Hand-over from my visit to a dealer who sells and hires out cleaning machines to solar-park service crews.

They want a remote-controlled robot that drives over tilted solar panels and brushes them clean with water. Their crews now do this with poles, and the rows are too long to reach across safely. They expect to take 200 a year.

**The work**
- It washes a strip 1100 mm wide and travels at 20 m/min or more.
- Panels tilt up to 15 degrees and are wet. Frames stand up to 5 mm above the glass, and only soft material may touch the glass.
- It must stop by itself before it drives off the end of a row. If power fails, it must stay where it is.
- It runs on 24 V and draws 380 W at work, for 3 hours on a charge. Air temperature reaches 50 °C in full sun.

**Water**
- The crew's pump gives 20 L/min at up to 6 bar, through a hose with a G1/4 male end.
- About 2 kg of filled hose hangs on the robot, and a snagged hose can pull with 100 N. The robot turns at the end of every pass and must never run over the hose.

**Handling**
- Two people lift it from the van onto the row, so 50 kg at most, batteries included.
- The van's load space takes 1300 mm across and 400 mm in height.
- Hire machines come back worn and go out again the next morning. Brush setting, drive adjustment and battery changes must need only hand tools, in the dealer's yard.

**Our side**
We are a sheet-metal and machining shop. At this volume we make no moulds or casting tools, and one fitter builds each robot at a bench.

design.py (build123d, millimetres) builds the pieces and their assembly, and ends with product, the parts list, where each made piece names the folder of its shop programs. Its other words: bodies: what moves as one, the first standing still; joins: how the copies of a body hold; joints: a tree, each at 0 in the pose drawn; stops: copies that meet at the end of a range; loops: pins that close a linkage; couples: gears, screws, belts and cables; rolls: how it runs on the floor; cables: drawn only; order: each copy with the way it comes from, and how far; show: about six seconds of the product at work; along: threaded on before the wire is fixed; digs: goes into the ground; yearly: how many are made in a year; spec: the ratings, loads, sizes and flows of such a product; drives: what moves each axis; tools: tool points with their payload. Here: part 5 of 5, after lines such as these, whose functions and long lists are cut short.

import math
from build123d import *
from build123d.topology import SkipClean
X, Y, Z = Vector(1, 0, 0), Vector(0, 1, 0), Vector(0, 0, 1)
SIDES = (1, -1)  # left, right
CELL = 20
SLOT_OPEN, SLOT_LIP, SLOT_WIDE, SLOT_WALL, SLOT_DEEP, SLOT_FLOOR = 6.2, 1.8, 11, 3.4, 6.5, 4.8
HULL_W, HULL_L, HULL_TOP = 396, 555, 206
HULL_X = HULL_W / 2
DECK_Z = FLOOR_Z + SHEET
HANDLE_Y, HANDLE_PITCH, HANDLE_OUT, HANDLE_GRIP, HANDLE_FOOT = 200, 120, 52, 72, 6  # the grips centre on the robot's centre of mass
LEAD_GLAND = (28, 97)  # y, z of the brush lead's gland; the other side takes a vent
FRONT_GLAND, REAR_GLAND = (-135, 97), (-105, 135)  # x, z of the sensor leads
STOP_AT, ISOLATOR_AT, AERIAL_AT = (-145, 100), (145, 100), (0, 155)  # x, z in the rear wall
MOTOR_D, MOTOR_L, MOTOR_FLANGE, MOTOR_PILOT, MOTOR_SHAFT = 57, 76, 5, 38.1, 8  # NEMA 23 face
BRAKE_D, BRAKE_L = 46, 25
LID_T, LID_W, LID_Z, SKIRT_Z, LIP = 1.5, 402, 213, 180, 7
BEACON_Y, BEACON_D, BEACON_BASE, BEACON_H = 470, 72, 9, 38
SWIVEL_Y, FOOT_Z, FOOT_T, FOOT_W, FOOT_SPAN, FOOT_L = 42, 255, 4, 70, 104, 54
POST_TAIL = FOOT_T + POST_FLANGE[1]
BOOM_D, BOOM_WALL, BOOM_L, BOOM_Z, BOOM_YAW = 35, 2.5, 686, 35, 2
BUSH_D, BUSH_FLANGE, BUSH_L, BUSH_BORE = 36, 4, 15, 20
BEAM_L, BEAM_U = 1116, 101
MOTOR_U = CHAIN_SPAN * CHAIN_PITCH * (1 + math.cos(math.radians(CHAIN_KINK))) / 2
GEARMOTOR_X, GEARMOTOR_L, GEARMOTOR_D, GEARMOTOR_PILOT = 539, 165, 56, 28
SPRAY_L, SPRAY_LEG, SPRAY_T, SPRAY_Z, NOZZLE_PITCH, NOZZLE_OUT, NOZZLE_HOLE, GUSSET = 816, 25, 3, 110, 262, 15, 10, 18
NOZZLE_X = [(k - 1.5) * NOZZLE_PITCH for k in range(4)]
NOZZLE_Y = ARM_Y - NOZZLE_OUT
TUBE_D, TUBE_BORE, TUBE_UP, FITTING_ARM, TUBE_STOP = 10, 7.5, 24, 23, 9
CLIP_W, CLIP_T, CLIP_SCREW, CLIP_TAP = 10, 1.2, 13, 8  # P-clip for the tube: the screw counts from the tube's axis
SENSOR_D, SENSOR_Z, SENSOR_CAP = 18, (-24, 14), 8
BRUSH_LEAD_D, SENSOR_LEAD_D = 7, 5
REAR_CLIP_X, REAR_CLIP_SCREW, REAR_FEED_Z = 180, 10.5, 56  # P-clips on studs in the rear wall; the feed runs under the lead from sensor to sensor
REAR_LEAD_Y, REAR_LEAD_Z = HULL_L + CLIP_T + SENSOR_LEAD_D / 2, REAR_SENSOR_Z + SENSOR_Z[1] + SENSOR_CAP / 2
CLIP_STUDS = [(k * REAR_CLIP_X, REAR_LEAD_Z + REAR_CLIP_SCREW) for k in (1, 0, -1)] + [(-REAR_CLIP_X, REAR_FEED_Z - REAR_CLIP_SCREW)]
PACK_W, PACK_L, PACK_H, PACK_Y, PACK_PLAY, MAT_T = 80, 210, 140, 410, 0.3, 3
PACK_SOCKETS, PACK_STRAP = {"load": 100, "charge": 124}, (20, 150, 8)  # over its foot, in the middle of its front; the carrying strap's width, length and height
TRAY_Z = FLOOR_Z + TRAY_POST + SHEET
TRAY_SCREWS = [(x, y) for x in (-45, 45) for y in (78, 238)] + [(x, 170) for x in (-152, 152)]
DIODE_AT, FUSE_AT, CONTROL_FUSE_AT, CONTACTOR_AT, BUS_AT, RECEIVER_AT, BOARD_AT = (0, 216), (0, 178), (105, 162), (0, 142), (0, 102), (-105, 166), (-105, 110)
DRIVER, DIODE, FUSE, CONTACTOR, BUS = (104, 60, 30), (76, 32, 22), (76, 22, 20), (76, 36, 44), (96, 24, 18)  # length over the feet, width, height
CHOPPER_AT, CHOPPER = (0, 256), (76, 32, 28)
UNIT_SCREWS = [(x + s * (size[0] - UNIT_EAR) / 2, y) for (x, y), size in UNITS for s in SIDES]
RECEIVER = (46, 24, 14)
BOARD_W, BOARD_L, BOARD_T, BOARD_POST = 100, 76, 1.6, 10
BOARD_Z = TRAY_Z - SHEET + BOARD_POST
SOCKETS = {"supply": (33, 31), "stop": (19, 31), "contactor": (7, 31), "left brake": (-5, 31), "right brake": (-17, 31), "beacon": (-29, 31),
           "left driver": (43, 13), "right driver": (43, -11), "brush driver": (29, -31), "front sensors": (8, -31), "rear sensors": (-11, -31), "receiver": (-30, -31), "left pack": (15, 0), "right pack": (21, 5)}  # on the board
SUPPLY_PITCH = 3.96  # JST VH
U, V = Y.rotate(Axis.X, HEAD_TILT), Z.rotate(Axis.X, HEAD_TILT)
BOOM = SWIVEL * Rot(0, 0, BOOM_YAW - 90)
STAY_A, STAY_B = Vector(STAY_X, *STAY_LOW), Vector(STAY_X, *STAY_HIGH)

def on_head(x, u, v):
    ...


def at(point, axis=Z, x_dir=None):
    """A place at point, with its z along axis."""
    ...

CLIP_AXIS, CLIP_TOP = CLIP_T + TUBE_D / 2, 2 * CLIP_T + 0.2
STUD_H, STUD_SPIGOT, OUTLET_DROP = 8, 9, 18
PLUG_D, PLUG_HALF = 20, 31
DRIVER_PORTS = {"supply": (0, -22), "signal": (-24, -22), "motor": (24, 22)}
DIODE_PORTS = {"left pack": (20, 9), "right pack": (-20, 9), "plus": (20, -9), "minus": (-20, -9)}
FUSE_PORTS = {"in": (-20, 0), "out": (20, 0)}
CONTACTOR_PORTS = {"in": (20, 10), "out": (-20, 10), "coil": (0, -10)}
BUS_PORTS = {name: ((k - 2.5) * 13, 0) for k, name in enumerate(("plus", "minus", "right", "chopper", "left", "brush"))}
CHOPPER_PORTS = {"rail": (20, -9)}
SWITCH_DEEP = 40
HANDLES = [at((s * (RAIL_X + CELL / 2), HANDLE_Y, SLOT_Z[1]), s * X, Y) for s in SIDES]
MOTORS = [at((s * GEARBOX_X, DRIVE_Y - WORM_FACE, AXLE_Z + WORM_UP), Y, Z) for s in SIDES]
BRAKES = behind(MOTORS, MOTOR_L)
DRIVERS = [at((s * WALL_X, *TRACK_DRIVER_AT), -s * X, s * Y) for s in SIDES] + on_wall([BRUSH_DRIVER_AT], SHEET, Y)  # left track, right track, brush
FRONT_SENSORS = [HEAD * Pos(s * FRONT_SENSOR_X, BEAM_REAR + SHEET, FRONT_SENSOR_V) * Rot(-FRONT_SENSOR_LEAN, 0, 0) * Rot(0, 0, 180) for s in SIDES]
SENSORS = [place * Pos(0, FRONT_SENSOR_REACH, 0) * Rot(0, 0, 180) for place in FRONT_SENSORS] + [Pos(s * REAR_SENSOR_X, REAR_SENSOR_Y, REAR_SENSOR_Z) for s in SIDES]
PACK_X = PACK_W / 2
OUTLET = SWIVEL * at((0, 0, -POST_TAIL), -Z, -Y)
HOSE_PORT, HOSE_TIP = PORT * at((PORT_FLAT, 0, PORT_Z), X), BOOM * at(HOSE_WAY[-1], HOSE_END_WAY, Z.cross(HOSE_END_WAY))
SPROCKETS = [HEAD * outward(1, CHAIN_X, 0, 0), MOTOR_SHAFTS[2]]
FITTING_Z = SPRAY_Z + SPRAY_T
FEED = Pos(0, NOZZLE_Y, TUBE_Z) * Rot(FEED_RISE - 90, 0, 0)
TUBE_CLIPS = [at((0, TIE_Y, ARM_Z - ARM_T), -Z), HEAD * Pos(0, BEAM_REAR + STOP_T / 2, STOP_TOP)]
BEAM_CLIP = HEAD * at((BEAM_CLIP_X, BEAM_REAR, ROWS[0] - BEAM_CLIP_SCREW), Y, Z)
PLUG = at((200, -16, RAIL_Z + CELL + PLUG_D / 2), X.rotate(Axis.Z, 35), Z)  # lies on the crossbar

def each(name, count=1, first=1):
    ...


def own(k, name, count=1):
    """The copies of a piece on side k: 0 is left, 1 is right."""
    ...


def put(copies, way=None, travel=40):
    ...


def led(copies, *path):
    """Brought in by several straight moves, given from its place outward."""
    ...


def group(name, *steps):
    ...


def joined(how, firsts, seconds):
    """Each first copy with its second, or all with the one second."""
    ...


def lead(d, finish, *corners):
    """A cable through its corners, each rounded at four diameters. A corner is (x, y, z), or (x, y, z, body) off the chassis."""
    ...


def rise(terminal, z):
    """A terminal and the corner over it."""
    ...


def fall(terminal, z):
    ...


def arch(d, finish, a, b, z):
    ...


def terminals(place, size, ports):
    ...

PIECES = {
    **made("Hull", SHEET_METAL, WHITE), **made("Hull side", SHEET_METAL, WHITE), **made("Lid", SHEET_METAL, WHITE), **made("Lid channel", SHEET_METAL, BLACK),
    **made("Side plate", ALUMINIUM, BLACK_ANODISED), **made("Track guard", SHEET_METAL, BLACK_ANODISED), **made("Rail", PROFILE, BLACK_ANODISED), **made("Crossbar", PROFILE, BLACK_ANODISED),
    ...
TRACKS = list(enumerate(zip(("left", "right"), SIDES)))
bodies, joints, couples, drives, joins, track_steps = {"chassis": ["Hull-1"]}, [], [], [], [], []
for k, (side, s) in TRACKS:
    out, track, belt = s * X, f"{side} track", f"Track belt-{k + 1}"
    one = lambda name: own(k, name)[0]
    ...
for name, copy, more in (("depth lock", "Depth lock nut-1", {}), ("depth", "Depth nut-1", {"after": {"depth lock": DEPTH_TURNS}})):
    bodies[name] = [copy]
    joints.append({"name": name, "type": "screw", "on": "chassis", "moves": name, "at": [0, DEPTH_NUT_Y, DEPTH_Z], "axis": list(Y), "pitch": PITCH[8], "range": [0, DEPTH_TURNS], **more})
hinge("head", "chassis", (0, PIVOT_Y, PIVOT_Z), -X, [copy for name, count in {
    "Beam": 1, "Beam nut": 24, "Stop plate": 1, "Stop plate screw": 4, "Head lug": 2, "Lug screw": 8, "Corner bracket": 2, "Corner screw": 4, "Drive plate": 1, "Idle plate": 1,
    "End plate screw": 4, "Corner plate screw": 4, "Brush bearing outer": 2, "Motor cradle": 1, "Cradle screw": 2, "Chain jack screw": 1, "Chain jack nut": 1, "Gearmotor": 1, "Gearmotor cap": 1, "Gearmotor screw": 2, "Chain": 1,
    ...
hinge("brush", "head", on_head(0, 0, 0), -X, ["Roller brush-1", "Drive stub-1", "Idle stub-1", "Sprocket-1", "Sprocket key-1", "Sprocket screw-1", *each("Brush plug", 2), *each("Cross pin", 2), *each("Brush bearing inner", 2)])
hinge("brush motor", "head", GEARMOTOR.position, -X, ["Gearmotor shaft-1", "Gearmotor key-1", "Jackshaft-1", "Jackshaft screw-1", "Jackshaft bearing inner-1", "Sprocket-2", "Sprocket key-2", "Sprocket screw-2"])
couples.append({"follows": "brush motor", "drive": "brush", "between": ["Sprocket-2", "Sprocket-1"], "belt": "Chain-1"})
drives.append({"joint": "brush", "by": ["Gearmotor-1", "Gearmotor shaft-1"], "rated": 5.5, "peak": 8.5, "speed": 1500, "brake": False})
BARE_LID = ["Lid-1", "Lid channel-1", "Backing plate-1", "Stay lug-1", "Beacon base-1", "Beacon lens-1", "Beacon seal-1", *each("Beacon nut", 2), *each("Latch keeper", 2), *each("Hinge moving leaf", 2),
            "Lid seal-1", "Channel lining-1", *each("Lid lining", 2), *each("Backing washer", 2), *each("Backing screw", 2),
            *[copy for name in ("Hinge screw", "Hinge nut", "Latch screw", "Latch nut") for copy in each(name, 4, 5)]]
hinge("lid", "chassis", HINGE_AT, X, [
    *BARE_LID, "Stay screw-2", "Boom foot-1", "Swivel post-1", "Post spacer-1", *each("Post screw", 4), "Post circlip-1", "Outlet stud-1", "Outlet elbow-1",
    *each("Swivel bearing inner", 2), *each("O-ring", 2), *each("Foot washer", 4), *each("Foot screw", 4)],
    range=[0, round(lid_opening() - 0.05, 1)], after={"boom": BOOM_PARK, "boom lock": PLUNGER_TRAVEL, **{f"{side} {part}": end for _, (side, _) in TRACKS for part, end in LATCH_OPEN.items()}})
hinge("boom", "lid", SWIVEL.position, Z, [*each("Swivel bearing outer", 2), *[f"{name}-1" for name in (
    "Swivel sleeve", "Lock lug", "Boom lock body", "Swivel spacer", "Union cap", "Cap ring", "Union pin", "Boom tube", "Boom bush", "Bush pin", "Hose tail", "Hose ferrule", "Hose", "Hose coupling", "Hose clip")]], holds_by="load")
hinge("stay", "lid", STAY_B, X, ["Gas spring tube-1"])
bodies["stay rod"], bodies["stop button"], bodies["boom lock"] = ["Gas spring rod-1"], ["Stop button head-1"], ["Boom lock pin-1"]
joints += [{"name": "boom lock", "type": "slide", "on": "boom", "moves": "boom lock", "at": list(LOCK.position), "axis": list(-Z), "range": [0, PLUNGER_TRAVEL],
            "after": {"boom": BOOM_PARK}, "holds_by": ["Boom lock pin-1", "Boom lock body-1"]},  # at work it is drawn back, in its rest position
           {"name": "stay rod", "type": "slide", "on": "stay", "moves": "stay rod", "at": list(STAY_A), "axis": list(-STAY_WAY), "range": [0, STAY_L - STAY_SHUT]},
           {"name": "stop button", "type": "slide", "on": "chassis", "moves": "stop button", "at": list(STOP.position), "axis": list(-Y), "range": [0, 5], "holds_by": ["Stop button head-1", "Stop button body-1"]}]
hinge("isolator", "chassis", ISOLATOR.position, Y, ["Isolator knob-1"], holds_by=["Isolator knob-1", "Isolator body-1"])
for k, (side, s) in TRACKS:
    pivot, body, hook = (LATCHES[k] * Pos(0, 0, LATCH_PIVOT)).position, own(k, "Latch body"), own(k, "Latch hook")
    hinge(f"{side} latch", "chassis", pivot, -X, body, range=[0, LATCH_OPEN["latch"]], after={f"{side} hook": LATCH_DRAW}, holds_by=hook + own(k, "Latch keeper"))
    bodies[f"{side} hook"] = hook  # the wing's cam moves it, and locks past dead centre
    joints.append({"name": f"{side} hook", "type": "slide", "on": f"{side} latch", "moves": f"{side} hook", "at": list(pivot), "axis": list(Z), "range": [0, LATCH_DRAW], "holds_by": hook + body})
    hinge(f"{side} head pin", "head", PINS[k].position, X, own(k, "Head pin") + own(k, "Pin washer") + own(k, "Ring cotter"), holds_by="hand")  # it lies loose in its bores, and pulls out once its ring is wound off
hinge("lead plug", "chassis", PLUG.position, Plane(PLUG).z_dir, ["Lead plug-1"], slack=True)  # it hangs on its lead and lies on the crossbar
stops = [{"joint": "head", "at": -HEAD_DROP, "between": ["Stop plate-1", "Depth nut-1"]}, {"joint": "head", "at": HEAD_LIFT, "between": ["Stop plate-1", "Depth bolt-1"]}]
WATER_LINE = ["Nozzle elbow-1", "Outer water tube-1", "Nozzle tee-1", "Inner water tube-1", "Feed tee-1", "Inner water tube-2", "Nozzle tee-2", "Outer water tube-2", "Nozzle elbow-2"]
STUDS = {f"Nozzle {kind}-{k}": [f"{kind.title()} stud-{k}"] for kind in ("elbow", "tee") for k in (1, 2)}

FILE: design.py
# Side plates, bearing housings, the boom's foot and every screw through hull or lid are bedded in sealant, the drivers in heat-sink paste,
# and screws without a lock nut get medium threadlocker; none of these is drawn
joins += [
    *joined("weld", each("Hull side", 2), "Hull-1"), *joined("weld", ["Boom tube-1", "Lock lug-1"], "Swivel sleeve-1"),  # all welds are TIG
    *joined("weld", ["Backing plate-1", "Stay lug-1"], "Lid channel-1"), *joined("glue", ["Backing plate-1", "Lid channel-1"], "Lid-1"),  # structural adhesive leaves the lid's top unmarked
    *joined("weld", each("Spray arm", 2), "Spray tie-1"), *joined("weld", each("Arm cleat", 2), each("Spray arm", 2)), *joined("weld", each("Spray gusset", 2), "Spray rail-1"),
    *joined("press", each("Holder stud", 4) + each("Driver stud", 2, 5) + each("Clip stud", len(CLIP_STUDS)) + each("Tray standoff", len(TRAY_SCREWS)), "Hull-1"), *joined("press", each("Tray nut", len(UNIT_SCREWS)) + each("Board standoff", 4), "Tray-1"),
    *joined("press", each("Clamp stud", 2), each("Battery holder", 2)), *joined("press", each("End cap", 2, 3), "Crossbar-1"),
    ["Battery mat-1", "Hull-1", "glue"], ["Clamp pad-1", "Battery clamp-1", "glue"], ["Radio receiver-1", "Tray-1", "glue"], ["Beacon lens-1", "Beacon base-1", "glue"],
    *joined("glue", ["Lid seal-1", *each("Lid lining", 2)], "Lid-1"), ["Channel lining-1", "Lid channel-1", "glue"], ["Case skid-1", "Chain case-1", "glue"],
    *[[shield, holder, "glue"] for shield in each("Heat shield", 2) for holder in each("Battery holder", 2)],
    *joined("press", each("Pivot bush", 2), each("Pivot bracket", 2)), *joined("linked", each("Ring cotter", 2), each("Head pin", 2)),
    *joined("press", each("Hinge nut", 4) + each("Latch nut", 4), "Hull-1"), *joined("press", each("Hinge nut", 4, 5) + each("Latch nut", 4, 5), "Lid-1"),
    *joined("press", each("Swivel bearing outer", 2), "Swivel sleeve-1"),
    ["Post circlip-1", "Swivel post-1", "snap"], ["Cap ring-1", "Swivel sleeve-1", "snap"], ["Slot cover-1", "Beam-1", "snap"], ["Bush pin-1", "Boom tube-1", "press"], ["Union pin-1", "Swivel sleeve-1", "press"],
    ["Hose-1", "Hose tail-1", "press"], ["Hose ferrule-1", "Hose-1", "crimp"], ["Hose coupling-1", "Hose-1", "press"], ["Hose clip-1", "Hose-1", "clamp"],  # the hose is pushed over barbs, which aren't drawn
    ["Brush bearing outer-1", "Drive plate-1", "press"], *joined("press", each("Brush bearing inner", 2), ["Drive stub-1", "Idle stub-1"]),
    *joined("press", each("Cross pin", 2), each("Brush plug", 2)), *joined("press", each("Sprocket key", 2), ["Drive stub-1", "Jackshaft-1"]),
    ["Gearmotor key-1", "Gearmotor shaft-1", "press"], ["Jackshaft bearing inner-1", "Jackshaft-1", "press"],
    # a push-in fitting holds its tube by a collet and an O-ring, and swivels on its stud as sold
    *joined("press", WATER_LINE, WATER_LINE[1:]), *[[fitting, *stud, "press"] for fitting, stud in STUDS.items()], ["Outlet elbow-1", "Outlet stud-1", "press"]]

BOOM_WAY, PORT_WAY, TIP_WAY = (Plane(place).z_dir for place in (BOOM * at((0, 0, 0), X), HOSE_PORT, HOSE_TIP))
KEY_WAYS, DRIVER_WAYS = [Plane(place).x_dir for place in SPROCKETS], [Plane(place).z_dir for place in DRIVERS]
SENSOR_WAY, SHELF_WAY = Plane(FRONT_SENSORS[0]).z_dir, Plane(FRONT_SENSORS[0]).y_dir
order = [
    put("Hull-1"), put("Hull side-1", X), put("Hull side-2", -X), put(each("Holder stud", 4) + each("Tray standoff", len(TRAY_SCREWS)), -Z, 20),
    put(each("Hinge nut", 4), Y, 8), put(each("Latch nut", 4), -Y, 8), put(each("Clip stud", len(CLIP_STUDS)), -Y, 15), *[put(own(k, "Driver stud", 2), -way, 15) for k, way in enumerate(DRIVER_WAYS)],
    put("Tether eye-1", Y, 20), put("Tether washer-1", -Y, 15), put("Tether nut-1", -Y, 15),
    put("Lead gland-1", X), put("Side gland nut-1", -X, 10), put("Vent-1", -X), put("Side gland nut-2", X, 10),
    put("Sensor gland-1", -Y), put("Sensor gland nut-1", Y, 10), put("Sensor gland-2", Y), put("Sensor gland nut-2", -Y, 10),
    put(["Stop button body-1", "Stop button head-1"], Y, 45), put(["Isolator body-1", "Isolator knob-1"], Y, 45), put(each("Switch nut", 2), -Y, 45), put("Aerial-1", Y), put("Aerial nut-1", -Y, 10),
    *track_steps,
    *[step for k, (_, s) in TRACKS for step in (put(own(k, "Rear sensor bracket"), s * X), put(own(k, "Rear sensor screw", 2), s * X, 16), put(own(k, "Rear sensor nut", 2), -s * X, 12))],
    group("crossbar", put("Crossbar-1"), put(each("Centre nut", 4) + each("Bracket nut", 8), X, 620), put("End cap-3", X, 10), put("End cap-4", -X, 10)),
    put("@crossbar", -Y, 60), put(each("Crossbar washer", 4), -Y, 10), put(each("Crossbar screw", 4), -Y, 35),
    led("Stay block-1", Y * 15, Z * 120), put(each("Hull washer", 4), -Y, 10), put(each("Hull bolt", 4), -Y), put(each("Hull nut", 2), Y, 14),
    put(each("Edge sensor", 2, 3), Z, 45), put(each("Upper sensor nut", 2, 3), Z, 45), put(each("Lower sensor nut", 2, 3), -Z, 25), put(each("Rear wall clip", len(CLIP_STUDS)), Y, 15), put(each("Clip nut", len(CLIP_STUDS)), Y, 12),
    put(each("Pivot bracket", 2), -Y), put(each("Bracket screw", 8), -Y, 20), put("Pivot bush-1", X, 18), put("Pivot bush-2", -X, 18),
    group("depth stop", put("Depth bolt-1"), put("Depth nut-1", Y, 80), put("Depth lock nut-1", Y, 65), put("Centre bracket-1", Y, 45), put("Depth lock nut-2", Y, 20)),
    put("@depth stop", -Y), put(each("Centre screw", 4), -Y),
    group("tray", put("Tray-1"), put(each("Tray nut", len(UNIT_SCREWS)) + each("Board standoff", 4), -Z, 15),
          put(["Pack combiner-1", "Fuse holder-1", "Control fuse holder-1", "Contactor-1", "Distribution block-1", "Brake chopper-1", "Radio receiver-1", "Controller board-1"], Z),
          put(each("Unit screw", len(UNIT_SCREWS)) + each("Board screw", 4), Z, 50)),
    put("@tray", Z, 200), put(each("Tray screw", len(TRAY_SCREWS)), Z, 60),
    *[step for k, way in enumerate(DRIVER_WAYS) for step in (led(own(k, "Motor driver"), way * 20, Z * 170), put(own(k, "Driver nut", 2), way, 12))],
    *[step for k in (1, 2) for step in (group(f"holder {k}", put(f"Battery holder-{k}"), put(f"Clamp stud-{k}", -Z, 25)), put(f"@holder {k}", Z, 200))], put(each("Holder nut", 4), Z, 15),
    put(each("Heat shield", 2), Z, 200), put("Battery mat-1", Z, 200), put("Battery pack-1", Z, 200), put("Battery pack-2", Z, 200),

    group("clamp", put("Battery clamp-1"), put("Clamp pad-1", -Z, 10)), put("@clamp", Z, 60), put(each("Clamp nut", 2), Z),
    group("boom", put("Swivel sleeve-1"), put("Boom tube-1", BOOM_WAY), put("Lock lug-1", -BOOM_WAY), put("Boom bush-1", BOOM_WAY, 20), put("Bush pin-1", -Z, 10),
          put(["Swivel bearing inner-1", "Swivel bearing outer-1"], Z, 60), put(["Swivel spacer-1", "Post spacer-1"], Z, 50), put(["Swivel bearing inner-2", "Swivel bearing outer-2"], Z), put("Union pin-1", -BOOM_WAY, 10)),
    group("swivel", put("Boom foot-1"), put("Swivel post-1", -Z, 110), put(each("Post screw", 4), -Z, 20), put(["Outlet stud-1", "Outlet elbow-1"], -Z, 15),
          put("@boom", Z, 75), put("Post circlip-1", Z, 25), put(each("O-ring", 2), Z, 20), put("Union cap-1", Z, 25), put("Cap ring-1", Z, 45),
          put("Hose tail-1", PORT_WAY, 15), {"put": ["Hose-1"], "in_place": "threaded"}, {"put": ["Hose ferrule-1"], "along": "Hose-1"}, put("Hose clip-1", TIP_WAY, 20), put("Hose coupling-1", TIP_WAY, 25),
          put(["Boom lock body-1", "Boom lock pin-1"], Z, 25)),
    group("channel", put("Lid channel-1"), put("Backing plate-1", Z), put("Stay lug-1", X)),
    group("lid", put("Lid-1"), put(each("Hinge nut", 4, 5), Y, 8), put(each("Latch nut", 4, 5), -Y, 8), put("@channel", -Z), put(each("Backing washer", 2), Z, 8), put(each("Backing screw", 2), Z, 12),
          put("Beacon seal-1", Z, 5), put(["Beacon base-1", "Beacon lens-1"], Z, 15), put(each("Beacon nut", 2), -Z, 12),
          put(each("Latch keeper", 2), Y, 10), put(each("Latch screw", 4, 5), Y, 12), put(["Lid seal-1", "Channel lining-1", *each("Lid lining", 2)], -Z, 50)),
    put(["Gas spring tube-1", "Gas spring rod-1"], Z, 60), put("Stay screw-1", -X, 20),
    put("@lid", Z, 100), put(each("Hinge fixed leaf", 2) + each("Hinge moving leaf", 2), -Y, 15), put(each("Hinge screw", 8), -Y, 15),
    {**led("Stay screw-2", X * 25, Z * 40), "aside": {copy: [0, 0, 100] for copy in BARE_LID}},
    *[led([f"Latch {part}-{k}" for part in ("base", "body", "hook")], Z * 4, Y * 20) for k in (1, 2)], put(each("Latch screw", 4), Y, 12),
    put("@swivel", Z, 20), put(each("Foot washer", 4), Z, 8), put(each("Foot screw", 4), Z, 12),
    group("roller", put("Roller brush-1"), put("Brush plug-1", X), put("Brush plug-2", -X), put("Drive stub-1", X, 50), put("Idle stub-1", -X, 50), put(each("Cross pin", 2), V, 100),
          put(["Brush bearing inner-1", "Brush bearing outer-1"], X), put(["Brush bearing inner-2", "Brush bearing outer-2"], -X), put("Drive plate-1", X), put("Idle plate-1", -X)),
    group("gearmotor", put(["Gearmotor-1", "Gearmotor cap-1", "Gearmotor shaft-1"]), put("Gearmotor key-1", KEY_WAYS[1], 8), put("Motor cradle-1", X), put(each("Gearmotor screw", 2), X, 30),
          group("jackshaft", put("Jackshaft-1"), put(["Jackshaft bearing inner-1", "Jackshaft bearing outer-1"], X)), put("@jackshaft", X, 25), put("Jackshaft screw-1", -KEY_WAYS[1], 8)),
    group("water line", put([WATER_LINE[0], *STUDS[WATER_LINE[0]]]), *[put([copy, *STUDS.get(copy, [])], X, 18) for copy in WATER_LINE[1:]]),
    group("spray frame", put("Spray tie-1"), put("Spray arm-1", X), put("Spray arm-2", -X), put(each("Arm cleat", 2), -U, 20), put("Tube clip-1", -Z, 15), put("Clip screw-1", -Z, 12)),
    group("spray bar", put("Spray rail-1"), put(each("Spray gusset", 2), Z), put("@spray frame", Y), put(each("Spray rail screw", 4), -Y, 25), put("@water line", Z), put(each("Nozzle", 4), -Z, 10)),
    *[group(f"sensor {k}", put(f"Front sensor bracket-{k}"), put(f"Upper sensor nut-{k}", SHELF_WAY, 35), put(f"Edge sensor-{k}", -SENSOR_WAY, 30), put(f"Lower sensor nut-{k}", -SENSOR_WAY, 25)) for k in (1, 2)],
    group("head", put("Beam-1"), put(each("Beam nut", 24) + each("Beam clip nut") + each("Front sensor nut", 4), X, 1120), put(each("Corner bracket", 2), -U), put(each("Corner screw", 4), -U, 15), put("@roller", -U, 200),
          *[put(own(k, "End plate screw", 2) + own(k, "Corner plate screw", 2), s * X, 25) for k, (_, s) in TRACKS],
          led("@gearmotor", -X * 45, U * 80), put(each("Cradle screw", 2), X, 35),
          *[step for k, way in enumerate(KEY_WAYS) for step in (put(own(k, "Sprocket key"), way, 8), put(own(k, "Sprocket"), X, 25), put(own(k, "Sprocket screw"), way, 10))],
          {"put": ["Chain-1"], "in_place": "wound"},  # greased, and closed by its connecting link
          group("chain case", put("Chain case-1"), put("Case skid-1", -Z, 15), put("Chain shoe-1", -X, 30), group("chain jack", put("Chain jack screw-1"), put("Chain jack nut-1", V, 20)), put("@chain jack", -V, 15)),
          put("Case gasket-1", X), put("@chain case", X), put(each("Case screw", 2), X), put("Motor cover-1", V, 70), put(each("Cover washer", 2), V, 8), put(each("Cover screw", 2), V, 12),
          put(["Stop plate-1", *each("Head lug", 2)], U), put(each("Stop plate screw", 4) + each("Lug screw", 8), U, 25), put("@spray bar", V, 100), put(each("Arm washer", 4), U, 8), put(each("Arm screw", 4), U, 14),
          put(each("Cleat screw", 2), V, 12), put("Tube clip-2", V, 15), put("Clip screw-2", V, 12), put("@sensor 1", U), put("@sensor 2", U), put(each("Front sensor screw", 4), U, 12),
          put("Slot cover-1", -V, 10), put("Beam clip-1", U, 15), put("Clip screw-3", U, 12)),
    led("@head", V * 50, -Y * 100), put("Head pin-1", X), put("Head pin-2", -X), put("Pin washer-1", -X, 13), put("Pin washer-2", X, 13), {"put": each("Ring cotter", 2), "in_place": "threaded"}, put("Lead plug-1", Z, 12)]

drivers = [{name: [tuple((place * Pos(x, y, DRIVER[2] + out)).position) for out in (0, 28)] for name, (x, y) in DRIVER_PORTS.items()} for place in DRIVERS]  # a terminal and the corner before it
combiner, fuse, control_fuse, contactor, bus, chopper = (terminals(*unit) for unit in (
    (DIODE_AT, DIODE, DIODE_PORTS), (FUSE_AT, FUSE, FUSE_PORTS), (CONTROL_FUSE_AT, FUSE, FUSE_PORTS), (CONTACTOR_AT, CONTACTOR, CONTACTOR_PORTS), (BUS_AT, BUS, BUS_PORTS), (CHOPPER_AT, CHOPPER, CHOPPER_PORTS)))
socket = {name: (BOARD_AT[0] + x, BOARD_AT[1] + y, BOARD_Z + BOARD_T) for name, (x, y) in SOCKETS.items()}
receiver = [(RECEIVER_AT[0] + s * 14, RECEIVER_AT[1], TRAY_Z + RECEIVER[2]) for s in SIDES]
plug_in, plug_out, plug_back, plug_front = (tuple((PLUG * Pos(0, 0, z)).position) for z in (PLUG_HALF, -PLUG_HALF, PLUG_HALF + 46, -PLUG_HALF - 32))
beam_loop = (BEAM_CLIP * Pos(0, 0, CLIP_T + BRUSH_LEAD_D / 2)).position
RED, DARK, GREY = "red rubber", "black rubber", "grey rubber"
ALLEY_X, PACK_PLUG_Z, SWITCH_Y = 96, DECK_Z + MAT_T + PACK_SOCKETS["load"], HULL_L - SWITCH_DEEP + 7  # the alleys run between the packs and the motors
OUTLET_Z = FOOT_Z - POST_TAIL - OUTLET_DROP
headed = lambda *points: [(*p, "head") for p in points]


def sensor_lead(k, plug, x):
    """From the front (-1) or rear (1) plug in the cap of sensor k, inboard to x."""
    centre = SENSORS[k] * Pos(0, 3 * plug, SENSOR_Z[1] + SENSOR_CAP / 2)
    middle, y, z = centre.position
    return [(math.copysign(end, middle), y, z) for end in (abs(middle) - 7.4, x)]


def to_driver(d, finish, terminal, z, port):
    """Up from the tray to the height z, and across to a driver on the wall."""
    return lead(d, finish, *rise(terminal, z), *port[::-1])


def through_clip(k, *steps):
    """Points on the axis of tube clip k, so far behind its middle."""
    way = (Y, U)[k]
    return [tuple((TUBE_CLIPS[k] * Pos(0, 0, CLIP_AXIS)).position + way * step) for step in steps]


def round_corner(k, plug, z):
    """From a plug of rear sensor k round the hull's corner, to the line of a clip at the height z."""
    start = sensor_lead(k, plug, 268 + 3 * plug)
    return [*start, (math.copysign(HULL_X + 10, start[0][0]), REAR_LEAD_Y, z)]


def across(*corners):
    """Corners on the left side, and then their twins on the right."""
    return [*corners, *[(-x, y, z) for x, y, z in corners[::-1]]]


# Rails: 24 V from the two packs (30 A each) through the pack combiner, the 40 A fuse and the isolator to the contactor; 16 A at work, 22 A with all motors at rated torque, 36 A peak, in 4 mm2.
#        24 V motor rail from the contactor through the distribution block, with a fuse for each, to the three drivers, in 2.5 mm2 pairs.
#        24 V control rail from the contactor's input through the 3 A fuse to the controller board, 1.2 A; 5 V, 0.5 A from the board's converter for the controller and the receiver.
#        The combiner lets no current back into the packs: what the motors return (15 W downhill, 5 J at a stop) goes to the brake chopper on the motor rail, 8 A at 31 V.
#        Each pack is charged in place through its own socket, with the lid open.
# Pack thermistors: two inputs of the board. At 55 C it makes the beacon flash in groups, before the packs switch themselves off at 60 C.
# Track motors (5.5 A, 10 A peak) and brush motor (9.5 A, 15 A peak): one driver each, phases and Hall sensors in one cable; speed, direction and enable come from the board.
# Brakes (0.3 A each to lift, then pulsed at half duty: 1.8 W), contactor coil and beacon: switched outputs of the board. Edge sensors: two RS-485 chains from the board. Receiver: the board's serial input.
# Plugs on the board, all JST and no two kinds alike: supply VH 2, stop button PH 2, contactor and brakes XH 2, beacon PH 3, receiver XH 3, drivers XH 4, edge sensors XH 5 with the screen, thermistors ZH 2.
# Stop button: in series with the feed of the contactor's coil and both brakes, so it cuts the drives and lets the brakes fall in without the controller.
cables = [
    *[lead(7, DARK, (s * PACK_X, PACK_Y - PACK_L / 2 + 7, PACK_PLUG_Z), (s * PACK_X, 272, PACK_PLUG_Z), *fall(combiner[f"{side} pack"], PACK_PLUG_Z)) for _, (side, s) in TRACKS],
    lead(2, GREY, *rise(socket["left pack"], 138), (PACK_X - 6, 296, 138), (PACK_X - 6, 296, PACK_PLUG_Z), (PACK_X - 6, PACK_Y - PACK_L / 2 + 7, PACK_PLUG_Z)),
    lead(2, GREY, *rise(socket["right pack"], PACK_PLUG_Z), (-PACK_X - 6, 290, PACK_PLUG_Z), (-PACK_X - 6, PACK_Y - PACK_L / 2 + 7, PACK_PLUG_Z)),
    arch(4.5, RED, combiner["plus"], fuse["in"], 80),
    lead(4.5, RED, *rise(fuse["out"], 110), (ALLEY_X, FUSE_AT[1], 110), (ALLEY_X, SWITCH_Y - 3, ISOLATOR_AT[1]), (ISOLATOR_AT[0] - 10, SWITCH_Y - 3, ISOLATOR_AT[1])),
    lead(4.5, RED, (ISOLATOR_AT[0] - 10, SWITCH_Y + 3, ISOLATOR_AT[1]), (ALLEY_X + 2, SWITCH_Y + 3, 112), (ALLEY_X + 2, contactor["in"][1], 119), *fall(contactor["in"], 119)),
    arch(4.5, RED, contactor["out"], bus["plus"], 99), arch(4.5, DARK, combiner["minus"], bus["minus"], 106),
    *[to_driver(6, DARK, bus[name], z, driver["supply"]) for name, z, driver in zip(("left", "right", "brush"), (114, 114, 127), drivers)],
    arch(5, DARK, bus["chopper"], chopper["rail"], 134),
    arch(4.5, RED, contactor["in"], control_fuse["in"], 103), arch(2, RED, control_fuse["out"], socket["supply"], 126), arch(2, DARK, bus["minus"], (socket["supply"][0] + SUPPLY_PITCH, *socket["supply"][1:]), 72),
    lead(4, GREY, *rise(socket["stop"], 121), (-ALLEY_X, 260, 121), (-ALLEY_X, SWITCH_Y, STOP_AT[1]), (STOP_AT[0] + 10, SWITCH_Y, STOP_AT[1])),
    arch(3.5, GREY, socket["contactor"], contactor["coil"], 94),
    *[to_driver(4, GREY, socket[f"{name} driver"], z, driver["signal"]) for name, z, driver in zip(("left", "right", "brush"), (157, 158, 120), drivers)],
    *[lead(7, DARK, *drivers[k]["motor"], (*drivers[k]["motor"][1][:2], 145), *fall(tuple((MOTORS[k] * Pos(MOTOR_D / 2 + 4, 0, 14 - MOTOR_L)).position), 145)) for k in (0, 1)],
    *[arch(3.5, GREY, socket[f"{side} brake"], tuple((BRAKES[k] * Pos(BRAKE_D / 2 + 4, 0, 16)).position), 128) for k, (side, _) in TRACKS],
    lead(BRUSH_LEAD_D, DARK, *drivers[2]["motor"], (95, 60, 83), (145, *LEAD_GLAND), (plug_back[0], *LEAD_GLAND), plug_back, (*plug_in, "lead plug")),
    lead(BRUSH_LEAD_D, DARK, (*plug_out, "lead plug"), plug_front, *headed(beam_loop - X * 43, beam_loop + X * 19, on_head(400, MOTOR_U, -62), on_head(400, MOTOR_U, -GEARMOTOR_D / 2))),
    lead(SENSOR_LEAD_D, DARK, *rise(socket["front sensors"], FRONT_GLAND[1]), (FRONT_GLAND[0], 40, FRONT_GLAND[1]), (FRONT_GLAND[0], -34, FRONT_GLAND[1]),
         (-196, -84, 68), *headed(on_head(-245, 92, -52), *sensor_lead(1, -1, 285)[::-1])),  # it hangs in a drip loop, which gives as the head moves
    lead(4, DARK, *headed(*across(*sensor_lead(0, 1, 295), on_head(255, BEAM_U, SLOT_WALL - CELL)))),  # in the slot under the beam, behind its cover
    lead(SENSOR_LEAD_D, DARK, *rise(socket["rear sensors"], REAR_GLAND[1]), (REAR_GLAND[0], 480, REAR_GLAND[1]), (REAR_GLAND[0], HULL_L + 60, REAR_GLAND[1]),
         (REAR_GLAND[0], REAR_LEAD_Y, REAR_FEED_Z), *round_corner(3, 1, REAR_FEED_Z)[::-1]),
    lead(SENSOR_LEAD_D, DARK, *across(*round_corner(2, -1, REAR_LEAD_Z))),
    arch(4, GREY, socket["receiver"], receiver[1], 68),
    lead(2.5, DARK, *rise(receiver[0], 132), (-ALLEY_X, 280, 150), (-ALLEY_X, 528, AERIAL_AT[1]), (AERIAL_AT[0], 528, AERIAL_AT[1]), (AERIAL_AT[0], HULL_L - 9, AERIAL_AT[1])),
    lead(3.5, DARK, *rise(socket["beacon"], 150), (-70, 45, 165), (-10, 45, 190, "lid"), (0, 110, 190, "lid"), (0, BEACON_Y, 190, "lid"), (0, BEACON_Y, LID_Z, "lid")),
    lead(TUBE_D, DARK, (0, SWIVEL_Y - TUBE_STOP, OUTLET_Z, "lid"), (0, -30, OUTLET_Z, "lid"), (6, -44, 165),
         *headed(*through_clip(1, 24, -22), *through_clip(0, 19.5, -36), *[(FEED * Pos(0, 0, z)).position for z in (42, TUBE_STOP)]))]

WATER_BAR = 6
product = {
    "name": "Tracked solar panel washing robot, 1100 mm brush",
    "yearly": 200,
    "pieces": PIECES,
    "bodies": bodies,
    "joins": joins,
    "joints": joints,
    "stops": stops,
    "loops": [{"between": ["stay rod", "chassis"], "at": list(STAY_A), "axis": [1, 0, 0]}],
    "couples": couples,
    "drives": drives,
    "rolls": {"along": [0, -1, 0], "wheels": [[f"{side} track", f"Drive pulley-{k + 1}"] for k, (side, _) in TRACKS]},
    "digs": ["Roller brush-1"],  # the bristles bend on the glass
    "tools": [{"on": "Hose coupling-1", "at": list(HOSE_TIP.position), "payload_kg": 2}],  # the filled supply hose that the boom drags
    "cables": cables,
    "order": order,
    "show": [{"light": True, "seconds": 0.3}, {"move": {"roll": 675, "brush": 2700, "boom": 60}, "seconds": 1.8, "steady": True},
             {"move": {"roll": 900, "brush": 3600, "head": 21}, "seconds": 0.7}, {"move": {"roll": 1125, "brush": 4500, "head": 0, "boom": 110}, "seconds": 0.7},
             {"move": {"roll": 500, "boom": -30}, "seconds": 2}],
    "spec": {"grams": 29000 + 2 * 4200,
             "size": [1200, None, 350], "volts": 24, "watts": 380, "run_hours": 3,
             "loads": [{"on": f"Handle-{k + 1}", "newtons": 200, "way": list(Z), "at": list((HANDLES[k] * Pos(0, 0, HANDLE_OUT - 6.5)).position)} for k, _ in TRACKS]
             + [{"on": "Spray rail-1", "newtons": 100, "way": list(-Z), "at": [0, NOZZLE_Y, FITTING_Z]},
                {"on": "Boom tube-1", "newtons": 100, "way": list(-Z), "at": list((BOOM * Pos(BOOM_L - BUSH_L, 0, BOOM_Z + BOOM_D / 2)).position)}, {"in": "Union cap-1", "bar": WATER_BAR}],
             "flows": [{"of": "water", "bar": WATER_BAR, "in": list((HOSE_TIP * Pos(0, 0, 8)).position), "out": list((OUTLET * Pos(TUBE_STOP + 2, 0, OUTLET_DROP)).position), "bore": 5},
                       {"of": "water", "bar": WATER_BAR, "in": list((FEED * Pos(0, 0, TUBE_STOP + 2)).position), "out": [NOZZLE_X[0], NOZZLE_Y, SPRAY_Z - 10], "bore": 4}]},
}
